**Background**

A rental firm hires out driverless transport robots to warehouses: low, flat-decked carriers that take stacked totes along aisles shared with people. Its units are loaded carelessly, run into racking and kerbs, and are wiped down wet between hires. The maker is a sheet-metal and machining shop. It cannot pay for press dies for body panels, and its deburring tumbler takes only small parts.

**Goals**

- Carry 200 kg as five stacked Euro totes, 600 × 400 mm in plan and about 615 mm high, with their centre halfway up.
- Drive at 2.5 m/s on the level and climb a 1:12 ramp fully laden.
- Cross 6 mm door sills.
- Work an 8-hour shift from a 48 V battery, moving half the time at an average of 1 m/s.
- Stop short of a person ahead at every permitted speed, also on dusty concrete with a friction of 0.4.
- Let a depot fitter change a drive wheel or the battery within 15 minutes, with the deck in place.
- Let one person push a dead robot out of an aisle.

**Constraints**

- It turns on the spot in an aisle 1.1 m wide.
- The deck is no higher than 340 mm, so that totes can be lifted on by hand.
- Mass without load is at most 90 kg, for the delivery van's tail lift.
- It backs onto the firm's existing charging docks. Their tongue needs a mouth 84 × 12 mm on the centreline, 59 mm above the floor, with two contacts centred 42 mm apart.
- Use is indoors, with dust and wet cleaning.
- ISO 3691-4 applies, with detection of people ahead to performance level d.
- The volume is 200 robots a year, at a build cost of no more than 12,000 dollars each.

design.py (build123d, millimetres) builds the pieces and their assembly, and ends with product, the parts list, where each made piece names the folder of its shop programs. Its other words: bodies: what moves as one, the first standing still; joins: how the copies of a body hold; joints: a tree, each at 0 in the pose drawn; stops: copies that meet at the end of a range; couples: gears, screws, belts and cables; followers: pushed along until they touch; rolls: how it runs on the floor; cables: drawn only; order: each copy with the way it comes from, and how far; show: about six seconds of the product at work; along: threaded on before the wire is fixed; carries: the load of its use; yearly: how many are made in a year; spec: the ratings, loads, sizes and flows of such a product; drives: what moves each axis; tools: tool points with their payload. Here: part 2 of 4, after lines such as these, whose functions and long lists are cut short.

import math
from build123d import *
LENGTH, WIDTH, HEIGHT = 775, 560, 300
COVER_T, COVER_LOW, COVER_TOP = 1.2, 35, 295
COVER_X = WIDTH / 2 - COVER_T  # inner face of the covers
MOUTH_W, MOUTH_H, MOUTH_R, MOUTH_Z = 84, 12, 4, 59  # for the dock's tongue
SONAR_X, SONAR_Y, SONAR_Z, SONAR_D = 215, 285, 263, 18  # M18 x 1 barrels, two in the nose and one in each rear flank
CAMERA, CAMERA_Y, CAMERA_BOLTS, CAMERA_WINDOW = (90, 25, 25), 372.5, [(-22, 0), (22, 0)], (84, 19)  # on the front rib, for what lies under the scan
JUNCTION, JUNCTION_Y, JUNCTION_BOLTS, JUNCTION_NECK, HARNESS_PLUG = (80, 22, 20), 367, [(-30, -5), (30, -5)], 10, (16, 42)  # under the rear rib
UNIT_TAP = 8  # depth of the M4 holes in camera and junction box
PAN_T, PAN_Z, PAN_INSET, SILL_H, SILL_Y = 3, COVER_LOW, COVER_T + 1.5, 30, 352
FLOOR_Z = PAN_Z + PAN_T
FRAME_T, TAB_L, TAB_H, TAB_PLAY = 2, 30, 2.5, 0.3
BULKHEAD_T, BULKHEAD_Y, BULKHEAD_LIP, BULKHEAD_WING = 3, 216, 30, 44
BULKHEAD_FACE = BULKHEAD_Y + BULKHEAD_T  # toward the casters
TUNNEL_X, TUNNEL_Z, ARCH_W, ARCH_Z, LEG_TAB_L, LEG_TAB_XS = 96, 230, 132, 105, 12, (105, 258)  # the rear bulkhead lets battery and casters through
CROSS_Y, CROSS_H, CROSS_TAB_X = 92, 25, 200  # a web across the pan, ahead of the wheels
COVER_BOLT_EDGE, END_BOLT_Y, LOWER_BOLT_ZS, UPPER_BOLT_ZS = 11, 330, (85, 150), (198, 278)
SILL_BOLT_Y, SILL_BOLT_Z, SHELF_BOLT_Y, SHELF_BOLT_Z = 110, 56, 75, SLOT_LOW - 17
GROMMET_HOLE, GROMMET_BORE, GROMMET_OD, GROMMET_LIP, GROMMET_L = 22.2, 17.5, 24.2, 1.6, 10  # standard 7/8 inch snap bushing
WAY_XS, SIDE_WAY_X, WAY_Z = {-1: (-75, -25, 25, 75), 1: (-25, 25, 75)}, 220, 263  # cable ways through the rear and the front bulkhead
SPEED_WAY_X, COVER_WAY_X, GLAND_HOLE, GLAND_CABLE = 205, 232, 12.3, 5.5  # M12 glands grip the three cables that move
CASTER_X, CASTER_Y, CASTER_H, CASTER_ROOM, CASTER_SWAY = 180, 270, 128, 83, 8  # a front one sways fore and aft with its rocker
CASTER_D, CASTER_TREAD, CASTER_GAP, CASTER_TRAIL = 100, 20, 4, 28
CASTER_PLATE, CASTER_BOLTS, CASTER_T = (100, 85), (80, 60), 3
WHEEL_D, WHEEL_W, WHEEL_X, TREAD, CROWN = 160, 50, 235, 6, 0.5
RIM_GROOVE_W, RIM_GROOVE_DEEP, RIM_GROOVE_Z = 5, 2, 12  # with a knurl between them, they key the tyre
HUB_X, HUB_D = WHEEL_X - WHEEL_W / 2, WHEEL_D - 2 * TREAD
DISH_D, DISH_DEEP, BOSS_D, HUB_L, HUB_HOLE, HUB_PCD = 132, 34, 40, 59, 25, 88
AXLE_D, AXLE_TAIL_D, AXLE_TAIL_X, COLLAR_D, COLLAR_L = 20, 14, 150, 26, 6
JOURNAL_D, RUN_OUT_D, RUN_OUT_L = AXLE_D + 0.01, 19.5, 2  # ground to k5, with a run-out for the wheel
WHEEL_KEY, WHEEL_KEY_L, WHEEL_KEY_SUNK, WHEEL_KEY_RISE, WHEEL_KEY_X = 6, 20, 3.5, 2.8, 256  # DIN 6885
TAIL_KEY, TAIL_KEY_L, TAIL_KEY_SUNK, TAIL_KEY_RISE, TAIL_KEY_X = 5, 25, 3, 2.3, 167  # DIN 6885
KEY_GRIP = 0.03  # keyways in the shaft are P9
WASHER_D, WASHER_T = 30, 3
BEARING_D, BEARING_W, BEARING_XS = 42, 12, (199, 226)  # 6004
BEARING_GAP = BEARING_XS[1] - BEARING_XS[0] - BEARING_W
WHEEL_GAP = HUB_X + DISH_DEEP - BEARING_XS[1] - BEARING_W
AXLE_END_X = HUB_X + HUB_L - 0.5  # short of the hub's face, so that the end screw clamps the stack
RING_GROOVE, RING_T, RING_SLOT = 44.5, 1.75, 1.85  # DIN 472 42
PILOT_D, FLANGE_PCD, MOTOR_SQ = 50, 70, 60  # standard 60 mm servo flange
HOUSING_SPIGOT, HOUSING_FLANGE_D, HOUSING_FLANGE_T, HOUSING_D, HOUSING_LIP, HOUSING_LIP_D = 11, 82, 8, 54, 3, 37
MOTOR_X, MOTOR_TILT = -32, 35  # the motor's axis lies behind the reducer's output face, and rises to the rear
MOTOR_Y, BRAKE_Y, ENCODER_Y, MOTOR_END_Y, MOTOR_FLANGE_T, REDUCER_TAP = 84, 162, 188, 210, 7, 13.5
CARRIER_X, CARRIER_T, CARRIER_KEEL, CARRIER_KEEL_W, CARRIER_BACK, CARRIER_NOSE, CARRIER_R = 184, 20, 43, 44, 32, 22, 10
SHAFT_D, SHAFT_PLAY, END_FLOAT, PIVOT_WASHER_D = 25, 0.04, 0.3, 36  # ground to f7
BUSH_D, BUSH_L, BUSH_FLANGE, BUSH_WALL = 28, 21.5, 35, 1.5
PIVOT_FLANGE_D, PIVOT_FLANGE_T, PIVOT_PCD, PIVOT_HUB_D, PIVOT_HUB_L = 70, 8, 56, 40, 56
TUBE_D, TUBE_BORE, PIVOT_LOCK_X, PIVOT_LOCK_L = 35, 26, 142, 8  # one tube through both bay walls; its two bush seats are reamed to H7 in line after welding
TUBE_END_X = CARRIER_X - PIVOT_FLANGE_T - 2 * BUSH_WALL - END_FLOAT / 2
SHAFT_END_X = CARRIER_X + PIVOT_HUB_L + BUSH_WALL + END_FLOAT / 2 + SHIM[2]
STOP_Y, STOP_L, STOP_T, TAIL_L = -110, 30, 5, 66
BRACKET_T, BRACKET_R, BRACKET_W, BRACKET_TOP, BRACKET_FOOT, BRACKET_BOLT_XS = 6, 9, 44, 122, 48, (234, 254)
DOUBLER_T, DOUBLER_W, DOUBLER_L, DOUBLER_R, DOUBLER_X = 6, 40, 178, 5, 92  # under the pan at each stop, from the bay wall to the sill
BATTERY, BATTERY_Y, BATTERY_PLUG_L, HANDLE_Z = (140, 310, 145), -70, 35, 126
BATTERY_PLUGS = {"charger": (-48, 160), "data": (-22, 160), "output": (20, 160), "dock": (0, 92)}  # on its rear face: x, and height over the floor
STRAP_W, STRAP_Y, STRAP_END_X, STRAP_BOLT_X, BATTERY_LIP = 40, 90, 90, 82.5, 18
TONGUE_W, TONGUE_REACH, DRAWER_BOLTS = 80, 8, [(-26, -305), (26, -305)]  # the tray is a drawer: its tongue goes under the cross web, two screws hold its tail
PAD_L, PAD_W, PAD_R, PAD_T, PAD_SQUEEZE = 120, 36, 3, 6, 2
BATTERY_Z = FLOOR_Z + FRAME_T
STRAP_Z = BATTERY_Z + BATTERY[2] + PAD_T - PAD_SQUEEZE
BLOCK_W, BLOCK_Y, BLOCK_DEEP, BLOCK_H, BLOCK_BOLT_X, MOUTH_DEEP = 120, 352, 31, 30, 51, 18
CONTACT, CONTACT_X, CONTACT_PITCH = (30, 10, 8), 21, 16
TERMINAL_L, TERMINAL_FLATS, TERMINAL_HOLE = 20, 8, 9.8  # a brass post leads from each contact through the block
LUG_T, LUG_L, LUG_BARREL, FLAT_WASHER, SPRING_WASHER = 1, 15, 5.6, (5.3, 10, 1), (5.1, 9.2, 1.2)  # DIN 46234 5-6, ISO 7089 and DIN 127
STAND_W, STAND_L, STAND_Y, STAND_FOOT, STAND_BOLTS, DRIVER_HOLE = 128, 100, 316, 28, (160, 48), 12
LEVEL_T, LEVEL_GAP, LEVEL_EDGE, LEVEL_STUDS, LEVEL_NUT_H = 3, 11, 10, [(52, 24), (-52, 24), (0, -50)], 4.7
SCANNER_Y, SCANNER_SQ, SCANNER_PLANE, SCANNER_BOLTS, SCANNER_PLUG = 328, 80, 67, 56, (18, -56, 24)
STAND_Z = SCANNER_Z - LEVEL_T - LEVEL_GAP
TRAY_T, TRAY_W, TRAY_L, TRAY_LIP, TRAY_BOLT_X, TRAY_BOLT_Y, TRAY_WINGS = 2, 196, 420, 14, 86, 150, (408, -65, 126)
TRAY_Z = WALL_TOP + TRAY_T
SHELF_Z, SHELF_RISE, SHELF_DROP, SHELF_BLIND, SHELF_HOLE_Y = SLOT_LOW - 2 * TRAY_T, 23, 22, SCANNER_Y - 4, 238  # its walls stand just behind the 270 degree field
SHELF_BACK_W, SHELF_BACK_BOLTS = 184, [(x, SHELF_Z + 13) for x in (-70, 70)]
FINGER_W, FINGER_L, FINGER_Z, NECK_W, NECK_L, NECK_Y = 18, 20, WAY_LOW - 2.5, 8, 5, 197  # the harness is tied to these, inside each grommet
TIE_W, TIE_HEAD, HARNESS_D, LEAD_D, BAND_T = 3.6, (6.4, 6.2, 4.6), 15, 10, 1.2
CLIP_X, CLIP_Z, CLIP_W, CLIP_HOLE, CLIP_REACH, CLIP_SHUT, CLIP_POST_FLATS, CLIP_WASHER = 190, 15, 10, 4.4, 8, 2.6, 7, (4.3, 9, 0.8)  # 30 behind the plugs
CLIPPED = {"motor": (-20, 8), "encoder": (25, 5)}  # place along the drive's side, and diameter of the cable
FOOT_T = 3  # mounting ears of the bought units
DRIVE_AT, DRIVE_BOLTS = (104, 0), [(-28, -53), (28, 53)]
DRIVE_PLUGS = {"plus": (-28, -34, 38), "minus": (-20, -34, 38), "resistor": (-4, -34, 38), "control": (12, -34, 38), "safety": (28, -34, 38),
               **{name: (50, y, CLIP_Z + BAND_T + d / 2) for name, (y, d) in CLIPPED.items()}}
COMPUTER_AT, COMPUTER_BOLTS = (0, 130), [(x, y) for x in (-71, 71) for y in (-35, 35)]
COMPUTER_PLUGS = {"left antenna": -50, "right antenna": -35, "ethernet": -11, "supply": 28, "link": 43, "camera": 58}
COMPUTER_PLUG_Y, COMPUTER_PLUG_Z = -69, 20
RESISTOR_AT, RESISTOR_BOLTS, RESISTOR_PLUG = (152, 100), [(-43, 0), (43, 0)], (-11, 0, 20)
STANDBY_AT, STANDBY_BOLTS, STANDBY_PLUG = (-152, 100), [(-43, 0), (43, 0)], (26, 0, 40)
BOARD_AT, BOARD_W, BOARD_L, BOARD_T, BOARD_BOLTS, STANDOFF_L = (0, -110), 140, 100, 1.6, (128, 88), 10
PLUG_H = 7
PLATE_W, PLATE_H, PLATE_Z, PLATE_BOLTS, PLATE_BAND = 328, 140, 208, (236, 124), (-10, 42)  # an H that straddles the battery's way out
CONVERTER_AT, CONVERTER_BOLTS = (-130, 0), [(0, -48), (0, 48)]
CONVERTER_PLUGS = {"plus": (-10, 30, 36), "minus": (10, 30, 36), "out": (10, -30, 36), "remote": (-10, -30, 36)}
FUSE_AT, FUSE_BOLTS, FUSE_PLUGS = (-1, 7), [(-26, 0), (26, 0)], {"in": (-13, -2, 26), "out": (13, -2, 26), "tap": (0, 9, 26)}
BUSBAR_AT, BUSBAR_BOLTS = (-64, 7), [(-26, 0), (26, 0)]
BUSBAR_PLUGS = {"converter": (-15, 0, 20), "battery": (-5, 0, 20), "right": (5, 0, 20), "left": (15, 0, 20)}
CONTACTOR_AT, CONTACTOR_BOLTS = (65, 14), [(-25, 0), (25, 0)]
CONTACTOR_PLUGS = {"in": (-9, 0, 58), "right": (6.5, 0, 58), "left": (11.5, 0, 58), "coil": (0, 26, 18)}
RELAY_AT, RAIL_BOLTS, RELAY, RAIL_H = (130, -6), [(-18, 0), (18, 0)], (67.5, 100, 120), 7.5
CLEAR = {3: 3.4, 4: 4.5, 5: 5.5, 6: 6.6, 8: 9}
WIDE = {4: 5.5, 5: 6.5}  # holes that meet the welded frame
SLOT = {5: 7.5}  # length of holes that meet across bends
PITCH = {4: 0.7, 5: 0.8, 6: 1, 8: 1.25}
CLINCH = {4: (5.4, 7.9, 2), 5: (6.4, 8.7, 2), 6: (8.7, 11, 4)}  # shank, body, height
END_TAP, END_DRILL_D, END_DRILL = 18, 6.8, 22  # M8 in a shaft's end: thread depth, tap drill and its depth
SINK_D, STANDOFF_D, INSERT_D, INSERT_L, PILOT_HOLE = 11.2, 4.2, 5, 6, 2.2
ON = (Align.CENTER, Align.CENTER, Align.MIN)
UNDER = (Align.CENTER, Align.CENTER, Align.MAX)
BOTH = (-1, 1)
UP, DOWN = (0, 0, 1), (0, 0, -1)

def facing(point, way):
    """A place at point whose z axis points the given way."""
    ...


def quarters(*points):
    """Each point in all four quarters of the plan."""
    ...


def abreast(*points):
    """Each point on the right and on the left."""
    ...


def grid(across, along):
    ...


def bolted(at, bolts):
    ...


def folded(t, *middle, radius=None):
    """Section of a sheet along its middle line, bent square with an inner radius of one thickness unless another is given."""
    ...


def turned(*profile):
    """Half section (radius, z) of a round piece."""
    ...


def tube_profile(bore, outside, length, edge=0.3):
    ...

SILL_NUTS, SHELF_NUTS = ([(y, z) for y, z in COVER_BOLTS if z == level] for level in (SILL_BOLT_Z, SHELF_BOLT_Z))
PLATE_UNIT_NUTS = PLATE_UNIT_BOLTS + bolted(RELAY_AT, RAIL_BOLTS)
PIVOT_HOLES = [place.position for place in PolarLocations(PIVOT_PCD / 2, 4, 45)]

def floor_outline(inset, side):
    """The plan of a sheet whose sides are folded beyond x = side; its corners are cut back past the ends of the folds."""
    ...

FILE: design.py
def make_pivot_hub():
    bore, flange, seat, back, end, lead = BUSH_D / 2, PIVOT_FLANGE_D / 2, PIVOT_HUB_D / 2 - 0.015, -PIVOT_FLANGE_T, PIVOT_HUB_L, BUSH_WALL
    with BuildPart() as hub:  # its bushes stand either side of the line of the wheel's and the caster's load
        revolve(turned((bore + lead, back), (flange - 0.5, back), (flange, back + 0.5), (flange, 0), (seat, 0), (seat, CARRIER_T), (seat - 0.5, CARRIER_T + 2),
                       (seat - 0.5, end - 0.5), (seat - 1, end), (bore + lead, end), (bore, end - lead), (bore, back + lead)))
        with Locations(*PIVOT_HOLES):
            Hole(CLEAR[6] / 2)
    return hub.part


def make_pivot_tube():
    bore, seat, outside, end, floor = TUBE_BORE / 2, BUSH_D / 2, TUBE_D / 2, TUBE_END_X, TUBE_END_X - BUSH_L - 1
    half = [(outside, end - 0.5), (outside - 0.5, end), (seat + 1, end), (seat, end - 1), (seat, floor), (bore, floor)]
    with BuildPart() as tube:  # the shaft lies in a bush at each end and is clear of the bore between them; the bushes' flanges are the rockers' inner thrust faces
        revolve(turned(*half, *[(r, -z) for r, z in half[::-1]]))
        with Locations(*[facing((outside, 0, s * PIVOT_LOCK_X), (1, 0, 0)) for s in BOTH]):
            Hole(6 / 2, outside)  # M6 set screws
    return tube.part


def make_pivot_shaft():
    r, end = (SHAFT_D - SHAFT_PLAY) / 2, SHAFT_END_X
    with BuildPart() as shaft:
        revolve(turned((0, -end), (r - 1, -end), (r, 1 - end), (r, end - 1), (r - 1, end), (0, end)))
        with Locations(facing((0, 0, -end), DOWN), (0, 0, end)):
            CounterBoreHole(END_DRILL_D / 2, 8 / 2, END_TAP, END_DRILL)  # M8
    return shaft.part


def make_pivot_washer():
    with BuildPart() as washer:
        revolve(turned(*tube_profile(CLEAR[8], PIVOT_WASHER_D, WASHER_T)))
    return washer.part


def make_pivot_bush():
    bore, seat, end = SHAFT_D / 2, BUSH_D / 2, BUSH_WALL - BUSH_L
    with BuildPart() as bush:
        revolve(turned((bore, end), (seat - 0.2, end), (seat, end + 0.6), (seat, 0), (BUSH_FLANGE / 2, 0), (BUSH_FLANGE / 2, BUSH_WALL), (bore, BUSH_WALL)))
        fillet(bush.edges().filter_by(GeomType.CIRCLE).group_by(Axis.Z)[-1].sort_by(SortBy.RADIUS)[0], 0.9 * BUSH_WALL)
    return bush.part


def make_suspension_bracket():
    t = BRACKET_T
    web, top = CARRIER_T + BRACKET_R + t / 2, BRACKET_TOP - FLOOR_Z - t / 2
    with BuildPart() as bracket:  # holds the upper pad over the rocker's tail
        extrude(Plane.XZ * folded(t, (0, top), (web, top), (web, t / 2), (web + BRACKET_FOOT, t / 2), radius=BRACKET_R), amount=BRACKET_W / 2, both=True)
        with Locations(*[(x - CARRIER_X, 0) for x in BRACKET_BOLT_XS]):
            Hole(CLEAR[6] / 2)
    return bracket.part


def make_pan_doubler():
    with BuildPart() as doubler:  # backs both stops, and takes the bracket's screws
        with BuildSketch():
            RectangleRounded(DOUBLER_L, DOUBLER_W, DOUBLER_R, align=(Align.MIN, Align.CENTER))
        extrude(amount=DOUBLER_T)
        with Locations(*[(x - DOUBLER_X, 0) for x in BRACKET_BOLT_XS]):
            Hole(6 / 2)  # M6
    return doubler.part


def make_stop_pad():
    with BuildPart() as pad:
        with BuildSketch():
            RectangleRounded(CARRIER_T, STOP_L, PAD_R)
        extrude(amount=STOP_T)
    return pad.part


# ================================================================ Wheel and axle, with z outward along the axle and x up
HUB_HOLES = [place.position for place in PolarLocations(HUB_PCD / 2, 6, 30)]
FLANGE_HOLES = [place.position for place in PolarLocations(FLANGE_PCD / 2, 4, 45)]


def rim_grooves():
    with BuildSketch(Plane.XZ) as grooves:
        with Locations(*[(HUB_D / 2, z) for z in (RIM_GROOVE_Z, WHEEL_W - RIM_GROOVE_Z)]):
            Rectangle(RIM_GROOVE_DEEP, RIM_GROOVE_W, align=(Align.MAX, Align.CENTER))
    return grooves.sketch


def make_wheel_hub():
    rim, dish, boss, bore = HUB_D / 2, DISH_D / 2, BOSS_D / 2, AXLE_D / 2
    with BuildPart() as hub:
        revolve(turned((dish + 1, 0), (rim, 0), (rim, WHEEL_W), (boss + 1, WHEEL_W), (boss, WHEEL_W + 1), (boss, HUB_L - 1), (boss - 1, HUB_L), (bore, HUB_L),
                       (bore, DISH_DEEP + 0.5), (bore + 0.5, DISH_DEEP), (dish - 2, DISH_DEEP), (dish, DISH_DEEP - 2), (dish, 1)))
        revolve(rim_grooves(), mode=Mode.SUBTRACT)
        Box(bore + WHEEL_KEY_RISE, WHEEL_KEY, HUB_L, align=(Align.MIN, Align.CENTER, Align.MIN), mode=Mode.SUBTRACT)
        with Locations(*HUB_HOLES):
            Hole(HUB_HOLE / 2)
    return hub.part


def make_tyre():
    shoulder = WHEEL_D / 2 - CROWN
    with BuildPart() as tyre:
        with BuildSketch(Plane.XZ) as section:
            with BuildLine():
                Polyline((shoulder, 0), (HUB_D / 2, 0), (HUB_D / 2, WHEEL_W), (shoulder, WHEEL_W))
                ThreePointArc((shoulder, 0), (WHEEL_D / 2, WHEEL_W / 2), (shoulder, WHEEL_W))
            make_face()
            fillet(section.vertices().group_by(Axis.X)[-1], 2)
        revolve()
        revolve(rim_grooves())
    return tyre.part


def axle_profile():
    """The axle's outside from its tail to the wheel's end, with z = 0 at the collar's face."""
    tail, collar, journal, seat = AXLE_TAIL_D / 2 - 0.01, COLLAR_D / 2, JOURNAL_D / 2, AXLE_D / 2 - 0.015
    start, step, end = AXLE_TAIL_X - BEARING_XS[0], BEARING_XS[1] + BEARING_W - BEARING_XS[0], AXLE_END_X - BEARING_XS[0]
    return [(tail - 1, start), (tail, start + 1), (tail, -COLLAR_L - 1), (tail + 1, -COLLAR_L), (collar, -COLLAR_L), (collar, 0),
            (RUN_OUT_D / 2, 0), (RUN_OUT_D / 2, RUN_OUT_L), (journal, RUN_OUT_L), (journal, step), (seat, step + 1), (seat, end - 1), (seat - 1, end)]


KEYWAYS = [(AXLE_D / 2, WHEEL_KEY - KEY_GRIP, WHEEL_KEY_L, WHEEL_KEY_SUNK, WHEEL_KEY_X - BEARING_XS[0]),
           (AXLE_TAIL_D / 2, TAIL_KEY - KEY_GRIP, TAIL_KEY_L, TAIL_KEY_SUNK, TAIL_KEY_X - BEARING_XS[0])]


def make_axle():
    outside = axle_profile()
    start, end = outside[0][1], outside[-1][1]
    with BuildPart() as axle:
        revolve(turned((0, start), *outside, (0, end)))
        with Locations((0, 0, end)):
            CounterBoreHole(END_DRILL_D / 2, 8 / 2, END_TAP, END_DRILL)  # M8
        for radius, width, length, sunk, z in KEYWAYS:
            with BuildSketch(Plane.YZ.offset(radius - sunk)):
                with Locations((0, z)):
                    SlotOverall(length, width, rotation=90)
            extrude(amount=width, mode=Mode.SUBTRACT)
    return axle.part


def make_bearing_housing():
    face = CARRIER_X + CARRIER_T
    spigot, flange, barrel, bore, groove = PILOT_D / 2 - 0.015, HOUSING_FLANGE_D / 2, HOUSING_D / 2, BEARING_D / 2, RING_GROOVE / 2
    ring, lip = BEARING_XS[0] - face, BEARING_XS[1] + BEARING_W - face
    back, nose, t = -HOUSING_SPIGOT, lip + HOUSING_LIP, HOUSING_FLANGE_T
    with BuildPart() as housing:
        revolve(turned((bore + 0.5, back), (spigot - 0.5, back), (spigot, back + 0.5), (spigot, 0), (flange, 0), (flange, t), (barrel, t), (barrel, nose - 1), (barrel - 1, nose),
                       (HOUSING_LIP_D / 2, nose), (HOUSING_LIP_D / 2, lip), (bore, lip), (bore, ring), (groove, ring), (groove, ring - RING_SLOT), (bore, ring - RING_SLOT), (bore, back + 0.5)))
        with PolarLocations(FLANGE_PCD / 2, 4, 45):
            Hole(CLEAR[5] / 2)
    return housing.part


SPACERS = {"outer": (HOUSING_LIP_D, BEARING_D - 0.2, BEARING_GAP), "inner": (AXLE_D + 0.2, COLLAR_D, BEARING_GAP),
           "wheel": (AXLE_D + 0.2, COLLAR_D, WHEEL_GAP), "washer": (CLEAR[8], WASHER_D, WASHER_T)}  # bore, outside, length


def make_outer_spacer():
    with BuildPart() as spacer:
        revolve(turned(*tube_profile(*SPACERS["outer"])))
    return spacer.part


def make_inner_spacer():
    with BuildPart() as spacer:
        revolve(turned(*tube_profile(*SPACERS["inner"])))
    return spacer.part


def make_wheel_spacer():
    with BuildPart() as spacer:
        revolve(turned(*tube_profile(*SPACERS["wheel"])))
    return spacer.part


def make_wheel_washer():
    with BuildPart() as washer:
        revolve(turned(*tube_profile(*SPACERS["washer"])))
    return washer.part


def make_bearing_ring(bore, outside):
    with BuildPart() as ring:
        revolve(turned(*tube_profile(bore, outside, BEARING_W)))
    return ring.part


def make_bore_circlip():
    outer = RING_GROOVE / 2
    with BuildPart() as ring:
        with BuildSketch():
            Circle(outer)
            with Locations((0, -0.8)):
                Circle(outer - 3.3, mode=Mode.SUBTRACT)
            with Locations((0, 3.5 - outer)):
                RectangleRounded(17, 7, 1)
            Circle(outer, mode=Mode.INTERSECT)
            Rectangle(7, 2 * outer, align=(Align.CENTER, Align.MAX), mode=Mode.SUBTRACT)
            with Locations(*[(s * 6, 4.8 - outer) for s in BOTH]):
                Circle(1.25, mode=Mode.SUBTRACT)
        extrude(amount=RING_T)
    return ring.part


def make_key(width, length):
    with BuildPart() as key:
        with BuildSketch():
            SlotOverall(length, width)
        extrude(amount=width)
        chamfer(key.edges().group_by(Axis.Z)[0] + key.edges().group_by(Axis.Z)[-1], 0.3)
    return key.part


# ================================================================ Gearmotor, bought
# The reducer's output face is z = 0. Its input train and the motor are drawn along their own z, from the axle, with the plugs outboard.
MOTOR_AXIS = Plane((0, 0, MOTOR_X), x_dir=UP, z_dir=(0, -1, 0))
MOTOR_SHAFT, MOTOR_SHAFT_Y = 14, 60
MOTOR_PLUG, ENCODER_PLUGS = (48, 0, 150), [(46, s * 9, 198) for s in BOTH]  # two like outputs: one for the drive, one for the safety relay


def make_reducer_housing():
    with BuildPart() as housing:
        with BuildSketch():
            RectangleRounded(MOTOR_SQ, MOTOR_SQ, 4)
        extrude(amount=MOTOR_X - MOTOR_SQ / 2)
        Cylinder(PILOT_D / 2 - 0.01, 3, align=ON)
        with Locations(MOTOR_AXIS.offset(MOTOR_SQ / 2)):
            Cylinder(MOTOR_SQ / 2 - 1, 42, align=ON)  # ring gear
        with BuildSketch(MOTOR_AXIS.offset(MOTOR_Y)):
            RectangleRounded(MOTOR_SQ, MOTOR_SQ, 4)
        extrude(amount=-14)
        revolve(turned((0, 3), (0, -58.2), (11.05, -58.2), (11.05, -48), (25, -48), (25, -14), (11.05, -14), (11.05, 3)), mode=Mode.SUBTRACT)
        room = turned((0, 15), (12.5, 15), (12.5, 26), (7.05, 26), (7.05, 34), (24, 34), (24, 58), (11.05, 58), (11.05, MOTOR_Y - 3.5), (PILOT_D / 2, MOTOR_Y - 3.5), (PILOT_D / 2, MOTOR_Y), (0, MOTOR_Y))
        revolve(MOTOR_AXIS * room, axis=Axis(MOTOR_AXIS.origin, MOTOR_AXIS.z_dir), mode=Mode.SUBTRACT)
        with Locations(Plane.XY, MOTOR_AXIS.offset(MOTOR_Y)):
            with PolarLocations(FLANGE_PCD / 2, 4, 45):
                Hole(5 / 2, REDUCER_TAP)  # M5
    return housing.part


def make_reducer_output():
    depth = CARRIER_X - AXLE_TAIL_X + 2
    with BuildPart() as output:  # hollow shaft with the crown wheel
        revolve(turned((0, -58), (11, -58), (11, -23.8), (16, -23.8), (24, -19.8), (24, -14.2), (11, -14.2), (11, 3), (AXLE_TAIL_D / 2, 3), (AXLE_TAIL_D / 2, -depth), (0, -depth)))
        with Locations((0, 0, -depth)):
            Box(AXLE_TAIL_D / 2 + TAIL_KEY_RISE, TAIL_KEY, depth + 3, align=(Align.MIN, Align.CENTER, Align.MIN), mode=Mode.SUBTRACT)
    return output.part


def make_reducer_cage():
    with BuildPart() as cage:  # bevel pinion, caged carrier and three planets
        revolve(turned((0, 16), (7.8, 16), (11.8, 24), (11.8, 25.8), (7, 25.8), (7, 34.2), (21, 34.2), (21, 39), (0, 39)))
        with Locations((0, 0, 39)):
            with PolarLocations(15, 3):
                Cylinder(8.8, 14, align=ON)
        revolve(turned((7, 53), (21, 53), (21, 57), (7, 57)))
    return cage.part


def make_reducer_sun():
    with BuildPart() as sun:  # sun pinion with the keyed socket for the motor
        revolve(turned((0, 39.5), (6, 39.5), (6, 58.2), (11, 58.2), (11, MOTOR_Y - 4), (MOTOR_SHAFT / 2, MOTOR_Y - 4), (MOTOR_SHAFT / 2, MOTOR_SHAFT_Y - 0.5), (0, MOTOR_SHAFT_Y - 0.5)))
        with Locations((0, 0, MOTOR_SHAFT_Y)):
            Box(MOTOR_SHAFT / 2 + TAIL_KEY_RISE, TAIL_KEY, MOTOR_Y, align=(Align.MIN, Align.CENTER, Align.MIN), mode=Mode.SUBTRACT)
    return sun.part


def make_motor_stator():
    with BuildPart() as stator:
        with BuildSketch(Plane.XY.offset(MOTOR_Y)):
            RectangleRounded(MOTOR_SQ, MOTOR_SQ, 4)
            with PolarLocations(FLANGE_PCD / 2, 4, 45):
                Circle(CLEAR[5] / 2, mode=Mode.SUBTRACT)
        extrude(amount=MOTOR_FLANGE_T)
        with BuildSketch(Plane.XY.offset(MOTOR_Y)):
            RegularPolygon(MOTOR_SQ / 2, 8, major_radius=False, rotation=22.5)
        extrude(amount=BRAKE_Y - MOTOR_Y)
        with Locations((0, 0, MOTOR_Y)):
            Cylinder(PILOT_D / 2 - 0.01, 3, align=UNDER)
        with Locations(facing(MOTOR_PLUG, (1, 0, 0))):  # plug for the phases and the brake
            Box(20, 20, 20, align=UNDER)
        revolve(turned((0, MOTOR_Y - 3), (7.05, MOTOR_Y - 3), (7.05, 99.8), (15.5, 99.8), (15.5, 152.2), (5.05, 152.2), (5.05, BRAKE_Y), (0, BRAKE_Y)), mode=Mode.SUBTRACT)
    return stator.part


def make_motor_rotor():
    shaft = MOTOR_SHAFT / 2 - 0.01
    with BuildPart() as rotor:
        revolve(turned((0, MOTOR_SHAFT_Y), (shaft - 0.5, MOTOR_SHAFT_Y), (shaft, MOTOR_SHAFT_Y + 0.5), (shaft, 100), (15, 100), (15, 152),
                       (5, 152), (5, 165), (22, 165), (22, 168), (5, 168), (5, 196), (16, 196), (16, 197), (0, 197)))  # magnets, brake disc, code disc
        with BuildSketch(Plane.YZ):
            with Locations((0, MOTOR_SHAFT_Y + 10)):
                SlotOverall(16, TAIL_KEY, rotation=90)  # DIN 6885 key, 5 h9; its flanks bear in the sun's keyway
        extrude(amount=MOTOR_SHAFT / 2 + TAIL_KEY - TAIL_KEY_SUNK)
    return rotor.part


def make_motor_brake():
    with BuildPart() as brake:
        with BuildSketch(Plane.XY.offset(BRAKE_Y)):
            RegularPolygon(MOTOR_SQ / 2, 8, major_radius=False, rotation=22.5)
            Circle(5.5, mode=Mode.SUBTRACT)
        extrude(amount=ENCODER_Y - BRAKE_Y)
        revolve(turned((0, 164.8), (23, 164.8), (23, 168.2), (0, 168.2)), mode=Mode.SUBTRACT)
    return brake.part


def make_motor_encoder():
    with BuildPart() as encoder:
        with Locations((0, 0, ENCODER_Y)):
            Cylinder(MOTOR_SQ / 2 - 2, MOTOR_END_Y - ENCODER_Y, align=ON)
        fillet(encoder.edges().group_by(Axis.Z)[-1], 4)
        with Locations(*[facing(plug, (1, 0, 0)) for plug in ENCODER_PLUGS]):
            Cylinder(7, 22, align=UNDER)
        with Locations((0, 0, ENCODER_Y)):
            Cylinder(22, 16, align=ON, mode=Mode.SUBTRACT)
    return encoder.part


# ================================================================ Caster, bought
CASTER_AXLE = Plane.YZ.shift_origin((0, -CASTER_TRAIL, CASTER_D / 2 - CASTER_H))
CASTER_HUB = 2 * CASTER_TREAD + CASTER_GAP + 4


def make_caster_plate():
    with BuildPart() as plate:
        with BuildSketch():
            RectangleRounded(*CASTER_PLATE, 8)
            with GridLocations(*CASTER_BOLTS, 2, 2):
                Circle(CLEAR[8] / 2, mode=Mode.SUBTRACT)
        extrude(amount=-CASTER_T)
        revolve(turned((0, -CASTER_T), (26, -CASTER_T), (30, -7.9), (6, -7.9), (6, -16.1), (10, -16.1), (8, -19), (0, -19)))  # upper race and king pin
    return plate.part


def make_caster_fork():
    x, crown = (CASTER_HUB + CASTER_T) / 2 + 0.2, -13
    with BuildPart() as fork:
        extrude(Plane.XZ * folded(CASTER_T, (-x, -CASTER_H), (-x, crown - CASTER_T / 2), (x, crown - CASTER_T / 2), (x, -CASTER_H)), amount=CASTER_D, both=True)
        with BuildSketch(Plane.YZ):
            Polygon((28, crown), (-32, crown), (-CASTER_TRAIL - 12, CASTER_D / 2 - CASTER_H), (-CASTER_TRAIL + 9, CASTER_D / 2 - CASTER_H - 8), (28, crown - 9), align=None)
            with Locations((-CASTER_TRAIL, CASTER_D / 2 - CASTER_H)):
                Circle(12.1)
        extrude(amount=CASTER_D, both=True, mode=Mode.INTERSECT)
        revolve(turned((0, crown), (31, crown), (30, -8), (0, -8)))  # lower race
        Hole(6.05, 18)
        with Locations(CASTER_AXLE):
            Cylinder(5, 2 * x)
            with Locations((0, 0, x + CASTER_T / 2 + 1), (0, 0, -x - CASTER_T / 2 - 1)):  # riveted ends
                Cylinder(8, 2)
    return fork.part


def make_caster_wheels():
    with BuildPart() as wheels:
        with Locations(CASTER_AXLE):
            with Locations(*[(0, 0, s * (CASTER_TREAD + CASTER_GAP) / 2) for s in BOTH]):
                Cylinder(CASTER_D / 2, CASTER_TREAD)
        fillet(wheels.edges().filter_by(GeomType.CIRCLE), 4)
        with Locations(CASTER_AXLE):
            with Locations(*[(0, 0, s * (CASTER_TREAD + CASTER_GAP / 2)) for s in BOTH]):
                Cylinder(27, 8, mode=Mode.SUBTRACT)
            Cylinder(12, CASTER_HUB)
            Hole(5.05)
    return wheels.part


# ================================================================ Mounts for the electrics
BLOCK_STUDS = abreast((BLOCK_BOLT_X, -BLOCK_Y - BLOCK_DEEP / 2))
STRAP_STUDS = bolted((0, BATTERY_Y), quarters((STRAP_BOLT_X, STRAP_Y)))


def make_battery_tray():
    t, y = FRAME_T, BATTERY[1] / 2 + 1.5 * FRAME_T
    tip, tail = CROSS_Y + PAN_T + TONGUE_REACH, -BLOCK_Y - BLOCK_DEEP
    with BuildPart() as tray:
        extrude(Plane.YZ * Pos(BATTERY_Y, 0) * folded(t, (-y, BATTERY_LIP), (-y, t / 2), (y, t / 2), (y, BATTERY_LIP)), amount=STRAP_END_X, both=True)
        with BuildSketch():  # the end stops are cut away, with reliefs, where tongue and tail run on
            with Locations(*[(0, BATTERY_Y + s * y) for s in BOTH]):
                RectangleRounded(TONGUE_W + 4 * t, 6 * t, t)
        extrude(amount=BATTERY_LIP, mode=Mode.SUBTRACT)
        with BuildSketch() as strip:
            with Locations((0, tail)):
                Rectangle(TONGUE_W, tip - tail, align=(Align.CENTER, Align.MIN))
                RectangleRounded(BLOCK_W, BLOCK_DEEP, 3, align=(Align.CENTER, Align.MIN))
            chamfer(strip.vertices().group_by(Axis.Y)[-1], TONGUE_REACH)
        extrude(amount=t)
        with Locations(*DRAWER_BOLTS):
            Hole(CLEAR[6] / 2)
        with Locations(*STRAP_STUDS, *BLOCK_STUDS):
            Hole(5 / 2)
    return tray.part


def hat(width, height, end):
    """Section of a strap that is width by height inside, with feet out to end."""
    t = FRAME_T
    x, top = (width + t) / 2, height + t / 2
    return Plane.XZ * folded(t, (-end, t / 2), (-x, t / 2), (-x, top), (x, top), (x, t / 2), (end, t / 2))

def make_battery_strap():
    with BuildPart() as strap:
        extrude(hat(BATTERY[0] + 1, STRAP_Z - BATTERY_Z, STRAP_END_X), amount=STRAP_W / 2, both=True)
        with BuildSketch():
            with GridLocations(2 * STRAP_BOLT_X, 0, 2, 1):
                SlotOverall(SLOT[5], CLEAR[5])
        extrude(amount=FRAME_T, mode=Mode.SUBTRACT)
    return strap.part


def make_strap_pad():
    with BuildPart() as pad:
        with BuildSketch():
            RectangleRounded(PAD_L, PAD_W, PAD_R)
        extrude(amount=-PAD_T)
    return pad.part


def make_scanner_stand():
    with BuildPart() as stand:
        extrude(hat(STAND_W, STAND_Z - FLOOR_Z - FRAME_T, STAND_W / 2 + STAND_FOOT), amount=STAND_L / 2, both=True)
        with Locations(*bolted((0, SCANNER_Y - STAND_Y), grid(SCANNER_BOLTS, SCANNER_BOLTS))):
            Hole(DRIVER_HOLE / 2)
        with Locations(*bolted((0, SCANNER_Y - STAND_Y), LEVEL_STUDS)):
            Hole(5 / 2)
        with BuildSketch():
            with GridLocations(*STAND_BOLTS, 2, 2):
                SlotOverall(SLOT[5], CLEAR[5])
        extrude(amount=FRAME_T, mode=Mode.SUBTRACT)
    return stand.part


def make_levelling_plate():
    (side, front), _, (_, rear) = LEVEL_STUDS
    side, front, rear = side + LEVEL_EDGE, front + 1.5 * LEVEL_EDGE, rear - LEVEL_EDGE
    with BuildPart() as plate:
        with BuildSketch() as outline:
            Polygon((-SCANNER_BOLTS / 2, rear), (SCANNER_BOLTS / 2, rear), (side, 0), (side, front), (-side, front), (-side, 0), align=None)
            fillet(outline.vertices(), 6)
        extrude(amount=-LEVEL_T)
        with GridLocations(SCANNER_BOLTS, SCANNER_BOLTS, 2, 2):
            Hole(CLEAR[5] / 2)
        with Locations(*LEVEL_STUDS):
            Hole(WIDE[5] / 2)
    return plate.part


def make_scanner_shelf():
    t = TRAY_T
    side, back, slant = COVER_X - 2 * t, BULKHEAD_FACE + 2 * t, SHELF_BLIND + t * math.sqrt(2)  # where its bends begin
    corner, tip = Vector(slant - back, back), Vector(side, slant - side)
    wall, skirt = folded(t, (-1.5 * t, SHELF_RISE), (-1.5 * t, t / 2), (t, t / 2)), folded(t, (-1.5 * t, -SHELF_DROP), (-1.5 * t, t / 2), (t, t / 2))
    skirt_y = SHELF_BOLT_Y - COVER_BOLT_EDGE
    with BuildPart() as shelf:  # floors the scanner's slot over the rockers, and leads a blow on the nose into the frame
        with BuildSketch():
            add(floor_outline(COVER_T + 0.5, side))
            Polygon((-tip.X, tip.Y), (-corner.X, back), corner, tip, (WIDTH, tip.Y), (WIDTH, LENGTH), (-WIDTH, LENGTH), (-WIDTH, tip.Y), align=None, mode=Mode.INTERSECT)
            with Locations((0, SHELF_HOLE_Y)):
                RectangleRounded(SCANNER_SQ + 8, SCANNER_Y + SCANNER_SQ / 2 + 4 - SHELF_HOLE_Y, 10, align=(Align.CENTER, Align.MIN), mode=Mode.SUBTRACT)
        extrude(amount=t)
        extrude(Plane.YZ * Pos(back, 0) * wall, amount=SHELF_BACK_W / 2, both=True)
        for s in BOTH:
            middle = (corner + tip) / 2
            extrude(Plane((s * middle.X, middle.Y), x_dir=(s, 1, 0), z_dir=(1, -s, 0)) * wall, amount=(tip - corner).length / 2 - 12, both=True)
            extrude(Plane((s * side, skirt_y), x_dir=(-s, 0, 0), z_dir=(0, s, 0)) * skirt, amount=SILL_Y - skirt_y, dir=(0, 1, 0))
        with Locations(*[facing((x, BULKHEAD_FACE, z - SHELF_Z), (0, -1, 0)) for x, z in SHELF_BACK_BOLTS]):
            Hole(WIDE[5] / 2, t)
        with BuildSketch(Plane.YZ):
            with Locations(*[(y, z - SHELF_Z) for y, z in SHELF_NUTS]):
                Circle(CLINCH[4][0] / 2)
        extrude(amount=WIDTH, both=True, mode=Mode.SUBTRACT)
    return shelf.part


DRIVE_UNIT_BOLTS = [(s * x, s * y) for s in (1, -1) for x, y in bolted(DRIVE_AT, DRIVE_BOLTS)]
TRAY_UNIT_BOLTS = DRIVE_UNIT_BOLTS + bolted(COMPUTER_AT, COMPUTER_BOLTS) + bolted(RESISTOR_AT, RESISTOR_BOLTS) + bolted(STANDBY_AT, STANDBY_BOLTS)
CLIP_BOLTS = [(s * CLIP_X, s * (DRIVE_AT[1] + y + d / 2 + CLIP_REACH)) for s in (1, -1) for y, d in CLIPPED.values()]


def make_electronics_tray():
    t, y, top, (span, rear, front) = TRAY_T, (TRAY_L - TRAY_T) / 2, FINGER_Z - TRAY_Z, TRAY_WINGS
    with BuildPart() as tray:
        extrude(Plane.YZ * folded(t, (-y, TRAY_LIP - t), (-y, -t / 2), (y, -t / 2), (y, TRAY_LIP - t)), amount=TRAY_W / 2, both=True)
        with BuildSketch():
            with Locations((0, rear)):
                RectangleRounded(span, front - rear, 6, align=(Align.CENTER, Align.MIN))
        extrude(amount=-t)
        for end, xs in WAY_XS.items():
            finger = folded(t, (end * y, TRAY_LIP - t), (end * y, top - t / 2), (end * (y - FINGER_L), top - t / 2))
            for x in xs:
                extrude(Plane.YZ.offset(x) * finger, amount=FINGER_W / 2, both=True)
                with Locations(*[(x + s * (NECK_W + FINGER_W) / 2, end * NECK_Y, top) for s in BOTH]):
                    Box(FINGER_W, NECK_L, t, align=UNDER, mode=Mode.SUBTRACT)
        with Locations(*quarters((TRAY_BOLT_X, TRAY_BOLT_Y))):
            Hole(WIDE[5] / 2)
        with Locations(*CLIP_BOLTS):
            Hole(CLEAR[4] / 2)
        with Locations(*TRAY_UNIT_BOLTS):
            Hole(CLINCH[4][0] / 2)
        with Locations(*bolted(BOARD_AT, grid(*BOARD_BOLTS))):
            Hole(STANDOFF_D / 2)
    return tray.part


def make_power_plate():
    with BuildPart() as plate:
        with BuildSketch() as outline:
            Rectangle(PLATE_W, PLATE_H)
            Rectangle(2 * TUNNEL_X, PLATE_H, mode=Mode.SUBTRACT)
            with Locations((0, PLATE_BAND[0])):
                Rectangle(PLATE_W, PLATE_BAND[1] - PLATE_BAND[0], align=(Align.CENTER, Align.MIN))
            fillet(outline.vertices(), 4)
        extrude(amount=-TRAY_T)
        with GridLocations(*PLATE_BOLTS, 2, 2):
            Hole(CLEAR[5] / 2)
        with Locations(*PLATE_UNIT_NUTS):
            Hole(CLINCH[4][0] / 2)
    return plate.part


CONTACT_BOLTS, CONTACT_TERMINALS = ([s * (CONTACT_X + k * CONTACT_PITCH / 2) for s in BOTH] for k in BOTH)


def make_charge_block():
    floor = BATTERY_Z - MOUTH_Z
    with BuildPart() as block:  # z points out of the mouth, y up
        with Locations((0, floor + BLOCK_H / 2)):
            Box(BLOCK_W, BLOCK_H, BLOCK_DEEP, align=ON)
        with BuildSketch(Plane.XY.offset(BLOCK_DEEP)):
            RectangleRounded(MOUTH_W, MOUTH_H, MOUTH_R)
        extrude(amount=-MOUTH_DEEP, mode=Mode.SUBTRACT)
        with Locations(*[(x, 0) for x in CONTACT_BOLTS]):
            Hole(CLEAR[4] / 2)
        with Locations(*[(x, 0) for x in CONTACT_TERMINALS]):
            Hole(TERMINAL_HOLE / 2)
        with Locations(*[facing((s * BLOCK_BOLT_X, 0, BLOCK_DEEP / 2), (0, 1, 0)) for s in BOTH]):
            Hole(CLEAR[5] / 2)
    return block.part


def make_charge_contact():
    with BuildPart() as contact:
        Box(*CONTACT, align=ON)
        with Locations((-CONTACT_PITCH / 2, 0)):
            Hole(4 / 2)  # M4 for the screw that holds it, which carries no current
        with Locations((CONTACT_PITCH / 2, 0)):
            Hole(5 / 2)  # M5 for the terminal post
    return contact.part


def make_control_board():
    with BuildPart() as board:
        Box(BOARD_W, BOARD_L, BOARD_T, align=ON)
        with GridLocations(*BOARD_BOLTS, 2, 2):
            Hole(1.6)
    return board.part


# ================================================================ Electrics, bought
def foot(width, length, bolts):
    """The mounting plate of a bought unit."""
    with BuildSketch() as plate:
        RectangleRounded(width, length, 3)
        with Locations(*bolts):
            Circle(CLEAR[4] / 2, mode=Mode.SUBTRACT)
    return plate.sketch


def make_battery():
    with BuildPart() as battery:
        with BuildSketch():
            RectangleRounded(*BATTERY[:2], 6)
        extrude(amount=BATTERY[2])
        chamfer(battery.edges().group_by(Axis.Z)[-1], 2)
        with BuildSketch(Plane((0, -BATTERY[1] / 2, -BATTERY_Z), x_dir=(1, 0, 0), z_dir=(0, -1, 0))):  # keyed plugs
            with Locations(BATTERY_PLUGS["output"], BATTERY_PLUGS["dock"]):
                Rectangle(36, 16)
            with Locations(BATTERY_PLUGS["charger"], BATTERY_PLUGS["data"]):
                Circle(9)
        extrude(amount=BATTERY_PLUG_L)
        with BuildSketch(Plane.XY.offset(HANDLE_Z - BATTERY_Z)):  # handle
            with Locations((0, -BATTERY[1] / 2)):
                RectangleRounded(120, 84, 16)
                RectangleRounded(96, 60, 6, mode=Mode.SUBTRACT)
        extrude(amount=7, both=True)
    return battery.part


def make_standby_battery():
    with BuildPart() as battery:
        extrude(foot(96, 48, STANDBY_BOLTS), amount=FOOT_T)
        Box(74, 48, 34, align=ON)
        with Locations(STANDBY_PLUG):
            Box(12, 10, 8, align=UNDER)
    return battery.part


def make_servo_drive():
    with BuildPart() as drive:
        extrude(foot(76, 118, DRIVE_BOLTS), amount=FOOT_T)
        Box(76, 96, 30, align=ON)
        with Locations((0, 14, 30)):
            with GridLocations(9, 0, 7, 1):
                Box(4, 56, 3, align=UNDER, mode=Mode.SUBTRACT)
        with Locations(*[DRIVE_PLUGS[name] for name in ("plus", "minus", "resistor", "control", "safety")]):
            Box(9, 12, 10, align=UNDER)
        with Locations(DRIVE_PLUGS["motor"], DRIVE_PLUGS["encoder"]):
            Box(14, 30, 13, align=(Align.MAX, Align.CENTER, Align.CENTER))
    return drive.part


def make_computer():
    with BuildPart() as computer:
        extrude(foot(154, 90, COMPUTER_BOLTS), amount=FOOT_T)
        Box(130, 105, 45, align=ON)
        with Locations((0, 0, 45)):
            with GridLocations(9, 0, 14, 1):
                Box(6, 105, 10, align=UNDER, mode=Mode.SUBTRACT)
        with Locations(*[(x, COMPUTER_PLUG_Y, COMPUTER_PLUG_Z) for x in COMPUTER_PLUGS.values()]):
            Box(11, 18, 9, align=(Align.CENTER, Align.MIN, Align.CENTER))
    return computer.part


def make_brake_resistor():
    with BuildPart() as resistor:
        extrude(foot(96, 30, RESISTOR_BOLTS), amount=FOOT_T)
        Box(74, 30, 14, align=ON)
        with Locations(RESISTOR_PLUG):
            Cylinder(4, 8, align=UNDER)
    return resistor.part


def make_converter():
    with BuildPart() as converter:
        extrude(foot(56, 108, CONVERTER_BOLTS), amount=FOOT_T)
        Box(56, 84, 28, align=ON)
        with Locations((0, 0, 28)):
            with GridLocations(8, 0, 6, 1):
                Box(4, 40, 6, align=UNDER, mode=Mode.SUBTRACT)
        with Locations(*CONVERTER_PLUGS.values()):
            Box(11, 10, 10, align=UNDER)
    return converter.part


def make_fuse_block():
    with BuildPart() as block:
        extrude(foot(62, 28, FUSE_BOLTS), amount=FOOT_T)
        Box(42, 28, 16, align=ON)
        with Locations((0, FUSE_PLUGS["in"][1], 16)):
            Box(14, 10, 7, align=ON)  # the 40 A link
        with Locations(*FUSE_PLUGS.values()):
            Cylinder(4.5, 12, align=UNDER)
    return block.part


def make_busbar():
    with BuildPart() as busbar:
        extrude(foot(62, 20, BUSBAR_BOLTS), amount=FOOT_T)
        Box(42, 18, 14, align=ON)
        with Locations(*BUSBAR_PLUGS.values()):
            Cylinder(4, 8, align=UNDER)
    return busbar.part


def make_contactor():
    with BuildPart() as contactor:
        extrude(foot(60, 36, CONTACTOR_BOLTS), amount=FOOT_T)
        Cylinder(19, 50, align=ON)
        with Locations(*[(s * CONTACTOR_PLUGS["in"][0], 0, CONTACTOR_PLUGS["in"][2]) for s in BOTH]):
            Cylinder(5.5, 10, align=UNDER)
        with Locations(CONTACTOR_PLUGS["coil"]):  # precharge relay, with one plug for both coils and the mirror contact
            Box(22, 14, 26, align=(Align.CENTER, Align.MAX, Align.CENTER))
    return contactor.part


def make_din_rail():
    with BuildPart() as rail:  # top hat 35 x 7.5 to EN 60715
        with BuildSketch(Plane.YZ):
            Polygon((0, 0), (13.5, 0), (13.5, RAIL_H - 1), (17.5, RAIL_H - 1), (17.5, RAIL_H), (12.5, RAIL_H), (12.5, 1), (0, 1), align=None)
            mirror(about=Plane.YZ)
        extrude(amount=RELAY[0] / 2, both=True)
        with Locations(*RAIL_BOLTS):
            Hole(CLEAR[4] / 2)
    return rail.part


def make_safety_relay():
    width, length, height = RELAY
    with BuildPart() as relay:
        with Locations((0, 0, RAIL_H - 2.5)):
            Box(width, length, height, align=ON)
            chamfer(relay.edges().group_by(Axis.Z)[-1].filter_by(Axis.X), 5)
            Box(width, 34, 2, align=ON, mode=Mode.SUBTRACT)
        with Locations((0, 0, RAIL_H)):  # its foot catches behind the rail's lips
            Box(width, 35.1, 1.05, align=UNDER, mode=Mode.SUBTRACT)
    return relay.part


def make_scanner():
    with BuildPart() as scanner:
        with BuildSketch():
            RectangleRounded(SCANNER_SQ, SCANNER_SQ, 10)
        extrude(amount=48)
        revolve(turned((0, 48), (32, 48), (37, 84), (38, 84), (38, 93), (35, 95), (0, 95)))  # window and cap
        with Locations(*[facing((s * SCANNER_PLUG[0], *SCANNER_PLUG[1:]), (0, -1, 0)) for s in BOTH]):
            Cylinder(7.5, 18, align=UNDER)  # M12 plugs
        with Locations(*[facing((x, y, 0), DOWN) for x, y in grid(SCANNER_BOLTS, SCANNER_BOLTS)]):
            Hole(5 / 2, 10)  # M5
    return scanner.part


CAMERA_HOLES = [facing((x, y, 0), DOWN) for x, y in CAMERA_BOLTS]
JUNCTION_HOLES = [Pos(x, y) for x, y in JUNCTION_BOLTS]
JUNCTION_SOCKET = facing((-JUNCTION[0] / 2, 0, -JUNCTION[2] / 2), (-1, 0, 0))


def make_depth_camera():
    with BuildPart() as camera:  # it looks along y
        Box(*CAMERA, align=ON)
        fillet(camera.edges().filter_by(Axis.Y), 5)
        with Locations(*[facing((x, CAMERA[1] / 2, CAMERA[2] / 2), (0, 1, 0)) for x in (-25, 0, 25)]):  # two lenses and the projector
            Hole(5, 1)
        with Locations(facing((0, -CAMERA[1] / 2, CAMERA[2] / 2), (0, -1, 0))):  # plug
            Box(9, 14, PLUG_H, align=ON)
        with Locations(*CAMERA_HOLES):
            Hole(4 / 2, UNIT_TAP)  # M4
    return camera.part


def make_junction_box():
    with BuildPart() as box:
        Box(*JUNCTION, align=UNDER)
        fillet(box.edges().filter_by(Axis.Z), 2)
        with Locations(JUNCTION_SOCKET):
            Cylinder(12 / 2, JUNCTION_NECK, align=ON)  # M12 x 1
        with Locations(*JUNCTION_HOLES):
            Hole(4 / 2, UNIT_TAP)  # M4
    return box.part


def make_harness_plug():
    r, length = HARNESS_PLUG[0] / 2, HARNESS_PLUG[1]
    with BuildPart() as plug:  # coupling nut, grip and bend relief
        revolve(turned((0, JUNCTION_NECK + 1), (6, JUNCTION_NECK + 1), (6, 0), (r, 0), (r, 13), (r - 1, 13), (r - 1, length - 12), (4, length), (0, length)))
    return plug.part


def make_cable_gland():
    with BuildPart() as gland:
        extrude(key_socket(15, 0), amount=3.5)
        revolve(turned((0, -8), (6, -8), (6, 5.5), (8.4, 5.5), (8.4, 16), (7.9, 17.2), (6, 22), (0, 22)))
        Hole(GLAND_CABLE / 2)
    return gland.part


SONAR_L, BUTTON_L, SOCKET_L, ANTENNA_L, ROTARY_NECK, ROTARY_L = 44, 37, 30, 14, 13, 47  # behind the panel's face


def make_sonar():
    with BuildPart() as sonar:
        revolve(turned((0, 2), (7, 2), (7, 3), (10, 3), (11, 2), (11, 0), (SONAR_D / 2, 0), (SONAR_D / 2, -30), (6, -30), (6, -SONAR_L), (0, -SONAR_L)))
    return sonar.part


def make_plain_nut(thread, flats, height):
    with BuildPart() as nut:
        with BuildSketch():
            RegularPolygon(flats / 2, 6, major_radius=False)
            Circle(thread / 2, mode=Mode.SUBTRACT)
        extrude(amount=height)
    return nut.part


def make_button_body():
    with BuildPart() as body:
        revolve(turned((0, -3.4), (8.6, -3.4), (8.6, 2), (9.7, 2), (9.7, 2.2), (11.7, 2.2), (12.5, 1.4), (12.5, 0), (11, 0), (11, -16), (10, -16), (10, -30), (0, -30)))
        with Locations((0, 0, -BUTTON_L)):
            Box(16, 12, 7, align=ON)  # plug on its tabs
    return body.part


def make_button_cap():
    with BuildPart() as cap:
        with Locations((0, 0, -0.4)):
            Cylinder(8.5, 2.9, align=ON)
        fillet(cap.edges().group_by(Axis.Z)[-1], 0.3)
    return cap.part


EMERGENCY_STOP_D = 22  # threaded body in the hole
EMERGENCY_STOP_COLLAR = 29.5  # collar diameter
EMERGENCY_STOP_COLLAR_H = 11  # collar height
EMERGENCY_STOP_HEAD = 40  # mushroom head diameter
EMERGENCY_STOP_HEAD_H = 19  # head height
EMERGENCY_STOP_RISE = 39  # head's top above the panel, without a key
EMERGENCY_STOP_TRAVEL = 5  # travel to the latch
EMERGENCY_STOP_KEY_D = 0  # lock barrel in the head, 0 for twist release
EMERGENCY_STOP_PANEL = 2  # panel thickness that it is drawn for
EMERGENCY_STOP_MAX_PANEL = 5  # thickest panel
EMERGENCY_STOP_NUT = 29  # fixing ring diameter
EMERGENCY_STOP_NUT_H = 6  # fixing ring height
EMERGENCY_STOP_DEEP = 47  # depth behind the panel's front, without solder tabs
EMERGENCY_STOP_BLOCK_W = 10  # width of one contact block
EMERGENCY_STOP_BLOCK_L = 38  # length of the contact blocks
EMERGENCY_STOP_BLOCKS = 3  # contact blocks side by side: two for the safety relay, one in the brake release's supply
EMERGENCY_STOP_SCREW = 5.5  # head of a terminal screw, turned from behind (0: solder tabs)
EMERGENCY_STOP_TERM_W = 0  # solder tab's width (0: screw terminals)
EMERGENCY_STOP_TERM_T = 0  # solder tab's thickness
EMERGENCY_STOP_TERM_L = 0  # solder tab's length


def make_emergency_stop_body():
    with BuildPart() as body:
        Cylinder(EMERGENCY_STOP_COLLAR / 2, EMERGENCY_STOP_COLLAR_H, align=(Align.CENTER, Align.CENTER, Align.MIN))
        fillet(body.edges().group_by(Axis.Z)[-1], 1.2)
        Cylinder(EMERGENCY_STOP_D / 2, EMERGENCY_STOP_MAX_PANEL + EMERGENCY_STOP_NUT_H + 2, rotation=(180, 0, 0), align=(Align.CENTER, Align.CENTER, Align.MIN))
        with Locations((0, 0, EMERGENCY_STOP_COLLAR_H)):
            Cylinder(0.41 * EMERGENCY_STOP_D + 0.15, 2 * EMERGENCY_STOP_TRAVEL + 2, mode=Mode.SUBTRACT)  # the head's stem slides here
    return body.part


def make_emergency_stop_head():
    with BuildPart() as head:
        with Locations((0, 0, EMERGENCY_STOP_RISE - EMERGENCY_STOP_HEAD_H / 2)):
            Cylinder(EMERGENCY_STOP_HEAD / 2, EMERGENCY_STOP_HEAD_H)
        fillet(head.edges().group_by(Axis.Z)[-1], 0.5 * EMERGENCY_STOP_HEAD_H)
        fillet(head.edges().group_by(Axis.Z)[0], 1.5)
        with Locations((0, 0, EMERGENCY_STOP_COLLAR_H - 0.8)):
            Cylinder(0.41 * EMERGENCY_STOP_D, EMERGENCY_STOP_RISE - EMERGENCY_STOP_COLLAR_H - 2, align=(Align.CENTER, Align.CENTER, Align.MIN))
        if EMERGENCY_STOP_KEY_D:
            with Locations((0, 0, EMERGENCY_STOP_RISE - 1)):
                Cylinder(EMERGENCY_STOP_KEY_D / 2, 5, align=(Align.CENTER, Align.CENTER, Align.MIN))
            with Locations((0, 0, EMERGENCY_STOP_RISE + 4)):
                Box(2, 0.55 * EMERGENCY_STOP_KEY_D, 6, mode=Mode.SUBTRACT)  # keyway
        else:
            with BuildSketch(Plane.XY.offset(EMERGENCY_STOP_RISE)):  # arrows that show the way to turn
                for a in (0, 120, 240):
                    SlotArc(CenterArc((0, 0), 0.19 * EMERGENCY_STOP_HEAD, a, 60), 0.035 * EMERGENCY_STOP_HEAD)
                    with Locations(Location((0.19 * EMERGENCY_STOP_HEAD * math.cos(math.radians(a)), 0.19 * EMERGENCY_STOP_HEAD * math.sin(math.radians(a)), 0), (0, 0, a + 30))):
                        RegularPolygon(0.07 * EMERGENCY_STOP_HEAD, 3)
            extrude(amount=-0.7, mode=Mode.SUBTRACT)
    return head.part


def make_emergency_stop_nut():
    with BuildPart() as nut:
        with Locations((0, 0, -EMERGENCY_STOP_PANEL - EMERGENCY_STOP_NUT_H / 2)):
            Cylinder(EMERGENCY_STOP_NUT / 2, EMERGENCY_STOP_NUT_H)
            with PolarLocations(EMERGENCY_STOP_NUT / 2, 12):
                Cylinder(0.05 * EMERGENCY_STOP_NUT, EMERGENCY_STOP_NUT_H, mode=Mode.SUBTRACT)
            Cylinder(EMERGENCY_STOP_D / 2, EMERGENCY_STOP_NUT_H, mode=Mode.SUBTRACT)
    return nut.part


def make_emergency_stop_contacts():
    top = -EMERGENCY_STOP_MAX_PANEL - EMERGENCY_STOP_NUT_H - 2
    with BuildPart() as contacts:
        with Locations((0, 0, top - 3)):
            Box(EMERGENCY_STOP_COLLAR, EMERGENCY_STOP_COLLAR, 6)  # coupling on the body's end
        fillet(contacts.edges().filter_by(Axis.Z), 2)
        with Locations((0, 0, (top - 6 - EMERGENCY_STOP_DEEP) / 2)):
            with GridLocations(EMERGENCY_STOP_BLOCK_W, 0, EMERGENCY_STOP_BLOCKS, 1):
                Box(EMERGENCY_STOP_BLOCK_W - 0.3, EMERGENCY_STOP_BLOCK_L, EMERGENCY_STOP_DEEP + top - 6)
        if EMERGENCY_STOP_SCREW:
            with GridLocations(EMERGENCY_STOP_BLOCK_W, EMERGENCY_STOP_BLOCK_L, EMERGENCY_STOP_BLOCKS, 2):
                with Locations((0, 0, 8 - EMERGENCY_STOP_DEEP)):
                    Box(4.5, 12, 4.5, mode=Mode.SUBTRACT)  # the wire goes in at the block's end
            with GridLocations(EMERGENCY_STOP_BLOCK_W, EMERGENCY_STOP_BLOCK_L - 10, EMERGENCY_STOP_BLOCKS, 2):
                with Locations((0, 0, -EMERGENCY_STOP_DEEP)):
                    Cylinder(EMERGENCY_STOP_SCREW / 2 + 0.5, 6, mode=Mode.SUBTRACT)
                with Locations((0, 0, 2.2 - EMERGENCY_STOP_DEEP)):
                    Cylinder(EMERGENCY_STOP_SCREW / 2, 2.4)  # terminal screw, sunk
                with Locations((0, 0, 1 - EMERGENCY_STOP_DEEP)):
                    Box(EMERGENCY_STOP_SCREW, 1, 1.6, mode=Mode.SUBTRACT)
        else:
            with Locations((0, 0, -EMERGENCY_STOP_DEEP - EMERGENCY_STOP_TERM_L / 2)):
                with GridLocations(EMERGENCY_STOP_BLOCK_W, EMERGENCY_STOP_BLOCK_L - 1.6 * EMERGENCY_STOP_TERM_W, EMERGENCY_STOP_BLOCKS, 2):
                    Box(EMERGENCY_STOP_TERM_W, EMERGENCY_STOP_TERM_T, EMERGENCY_STOP_TERM_L)
    return contacts.part


def make_rotary_switch():
    with BuildPart() as collar:
        revolve(turned((0, -ROTARY_NECK), (11, -ROTARY_NECK), (11, 0), (15, 0), (15, 7), (14, 8), (5.1, 8), (5.1, -4), (0, -4)))
    return collar.part


def make_rotary_knob():
    with BuildPart() as knob:
        with Locations((0, 0, 12)):
            Box(10, 34, 15, align=ON)
        fillet(knob.edges().filter_by(Axis.Z), 4)
        revolve(turned((0, -3.9), (5, -3.9), (5, 8.1), (17.5, 8.1), (17.5, 12), (0, 12)))
    return knob.part


def make_rotary_contacts():
    with BuildPart() as contacts:
        with BuildSketch(Plane.XY.offset(-ROTARY_NECK)):
            RectangleRounded(42, 42, 4)
        extrude(amount=ROTARY_NECK - ROTARY_L)
    return contacts.part


def make_charge_socket():
    with BuildPart() as socket:
        revolve(turned((0, -12), (8, -12), (8, 3), (13, 3), (14, 2), (14, 0), (11, 0), (11, -16), (8, -16), (8, -SOCKET_L), (0, -SOCKET_L)))
        with Locations((0, 0, -12)):
            with PolarLocations(4, 3):
                Cylinder(1.25, 10, align=ON)
    return socket.part


def make_terminal_post():
    undercut = 1.5 * PITCH[5]
    with BuildPart() as post:  # its shoulder is z = 0
        Cylinder(0.59 * TERMINAL_FLATS, TERMINAL_L, align=ON)
        chamfer(post.edges().filter_by(GeomType.CIRCLE), 0.08 * TERMINAL_FLATS)
        with BuildSketch():
            RegularPolygon(TERMINAL_FLATS / 2, 6, major_radius=False, rotation=30)
        extrude(amount=TERMINAL_L, mode=Mode.INTERSECT)
        with Locations((0, 0, TERMINAL_L)):
            Hole(5 / 2, TERMINAL_L / 2)  # M5
        Cylinder(5 / 2 - 0.65 * PITCH[5], undercut, align=UNDER)
        with Locations((0, 0, -undercut)):
            Cylinder(5 / 2, CONTACT[2] - undercut, align=UNDER)  # M5
        chamfer(post.edges().group_by(Axis.Z)[0], 0.6 * PITCH[5])
    return post.part


def make_cable_lug():
    with BuildPart() as lug:  # the wire leaves along y
        with BuildSketch():
            Circle(FLAT_WASHER[1] / 2)
            Rectangle(LUG_BARREL - 1, LUG_L, align=(Align.CENTER, Align.MIN))
            Circle(FLAT_WASHER[0] / 2, mode=Mode.SUBTRACT)
        extrude(amount=LUG_T)
        with Locations(facing((0, LUG_L, LUG_BARREL / 2 + 0.1), (0, 1, 0))):
            Cylinder(LUG_BARREL / 2, 6, align=UNDER)
    return lug.part


def make_antenna():
    with BuildPart() as antenna:
        Cylinder(20, 15, align=ON)
        fillet(antenna.edges().group_by(Axis.Z)[-1], 6)
        Cylinder(6, ANTENNA_L, align=UNDER)
    return antenna.part


def make_grommet():
    bore, barrel, head, catch = GROMMET_BORE / 2, GROMMET_HOLE / 2 - 0.05, GROMMET_OD / 2, -BULKHEAD_T - 0.1
    with BuildPart() as grommet:
        revolve(turned((bore + 0.6, GROMMET_LIP), (head - 0.5, GROMMET_LIP), (head, 1), (head, 0), (barrel, 0), (barrel, 1 - GROMMET_L), (barrel - 0.8, -GROMMET_L),
                       (bore + 0.6, -GROMMET_L), (bore, 0.6 - GROMMET_L), (bore, GROMMET_LIP - 0.6)))
        with Locations((0, 0, 1.5 - GROMMET_L)):  # two windows, each with a sprung barb
            Box(GROMMET_OD, 7, GROMMET_L - 3, align=ON, mode=Mode.SUBTRACT)
        with BuildSketch(Plane.XZ):
            Polygon((barrel - 1.2, 1 - GROMMET_L), (barrel - 0.4, 1 - GROMMET_L), (barrel + 0.5, catch), (barrel - 0.5, catch), align=None)
            mirror(about=Plane.YZ)
        extrude(amount=2.5, both=True)
    return grommet.part


def make_cable_tie(bundle):
    r, t = bundle / 2, BAND_T
    with BuildPart() as tie:  # drawn shut round a bundle along y
        with Locations((r + t / 2, 0, r)):
            Box(*TIE_HEAD, align=ON)
        fillet(tie.edges().filter_by(Axis.Z), t)
        with BuildSketch(Plane.XZ):
            Circle(r + t)
            Rectangle(r + t, r + t, align=(Align.MIN, Align.MIN))
            Circle(r, mode=Mode.SUBTRACT)
            Rectangle(r, r, align=(Align.MIN, Align.MIN), mode=Mode.SUBTRACT)
        extrude(amount=TIE_W / 2, both=True)
    return tie.part
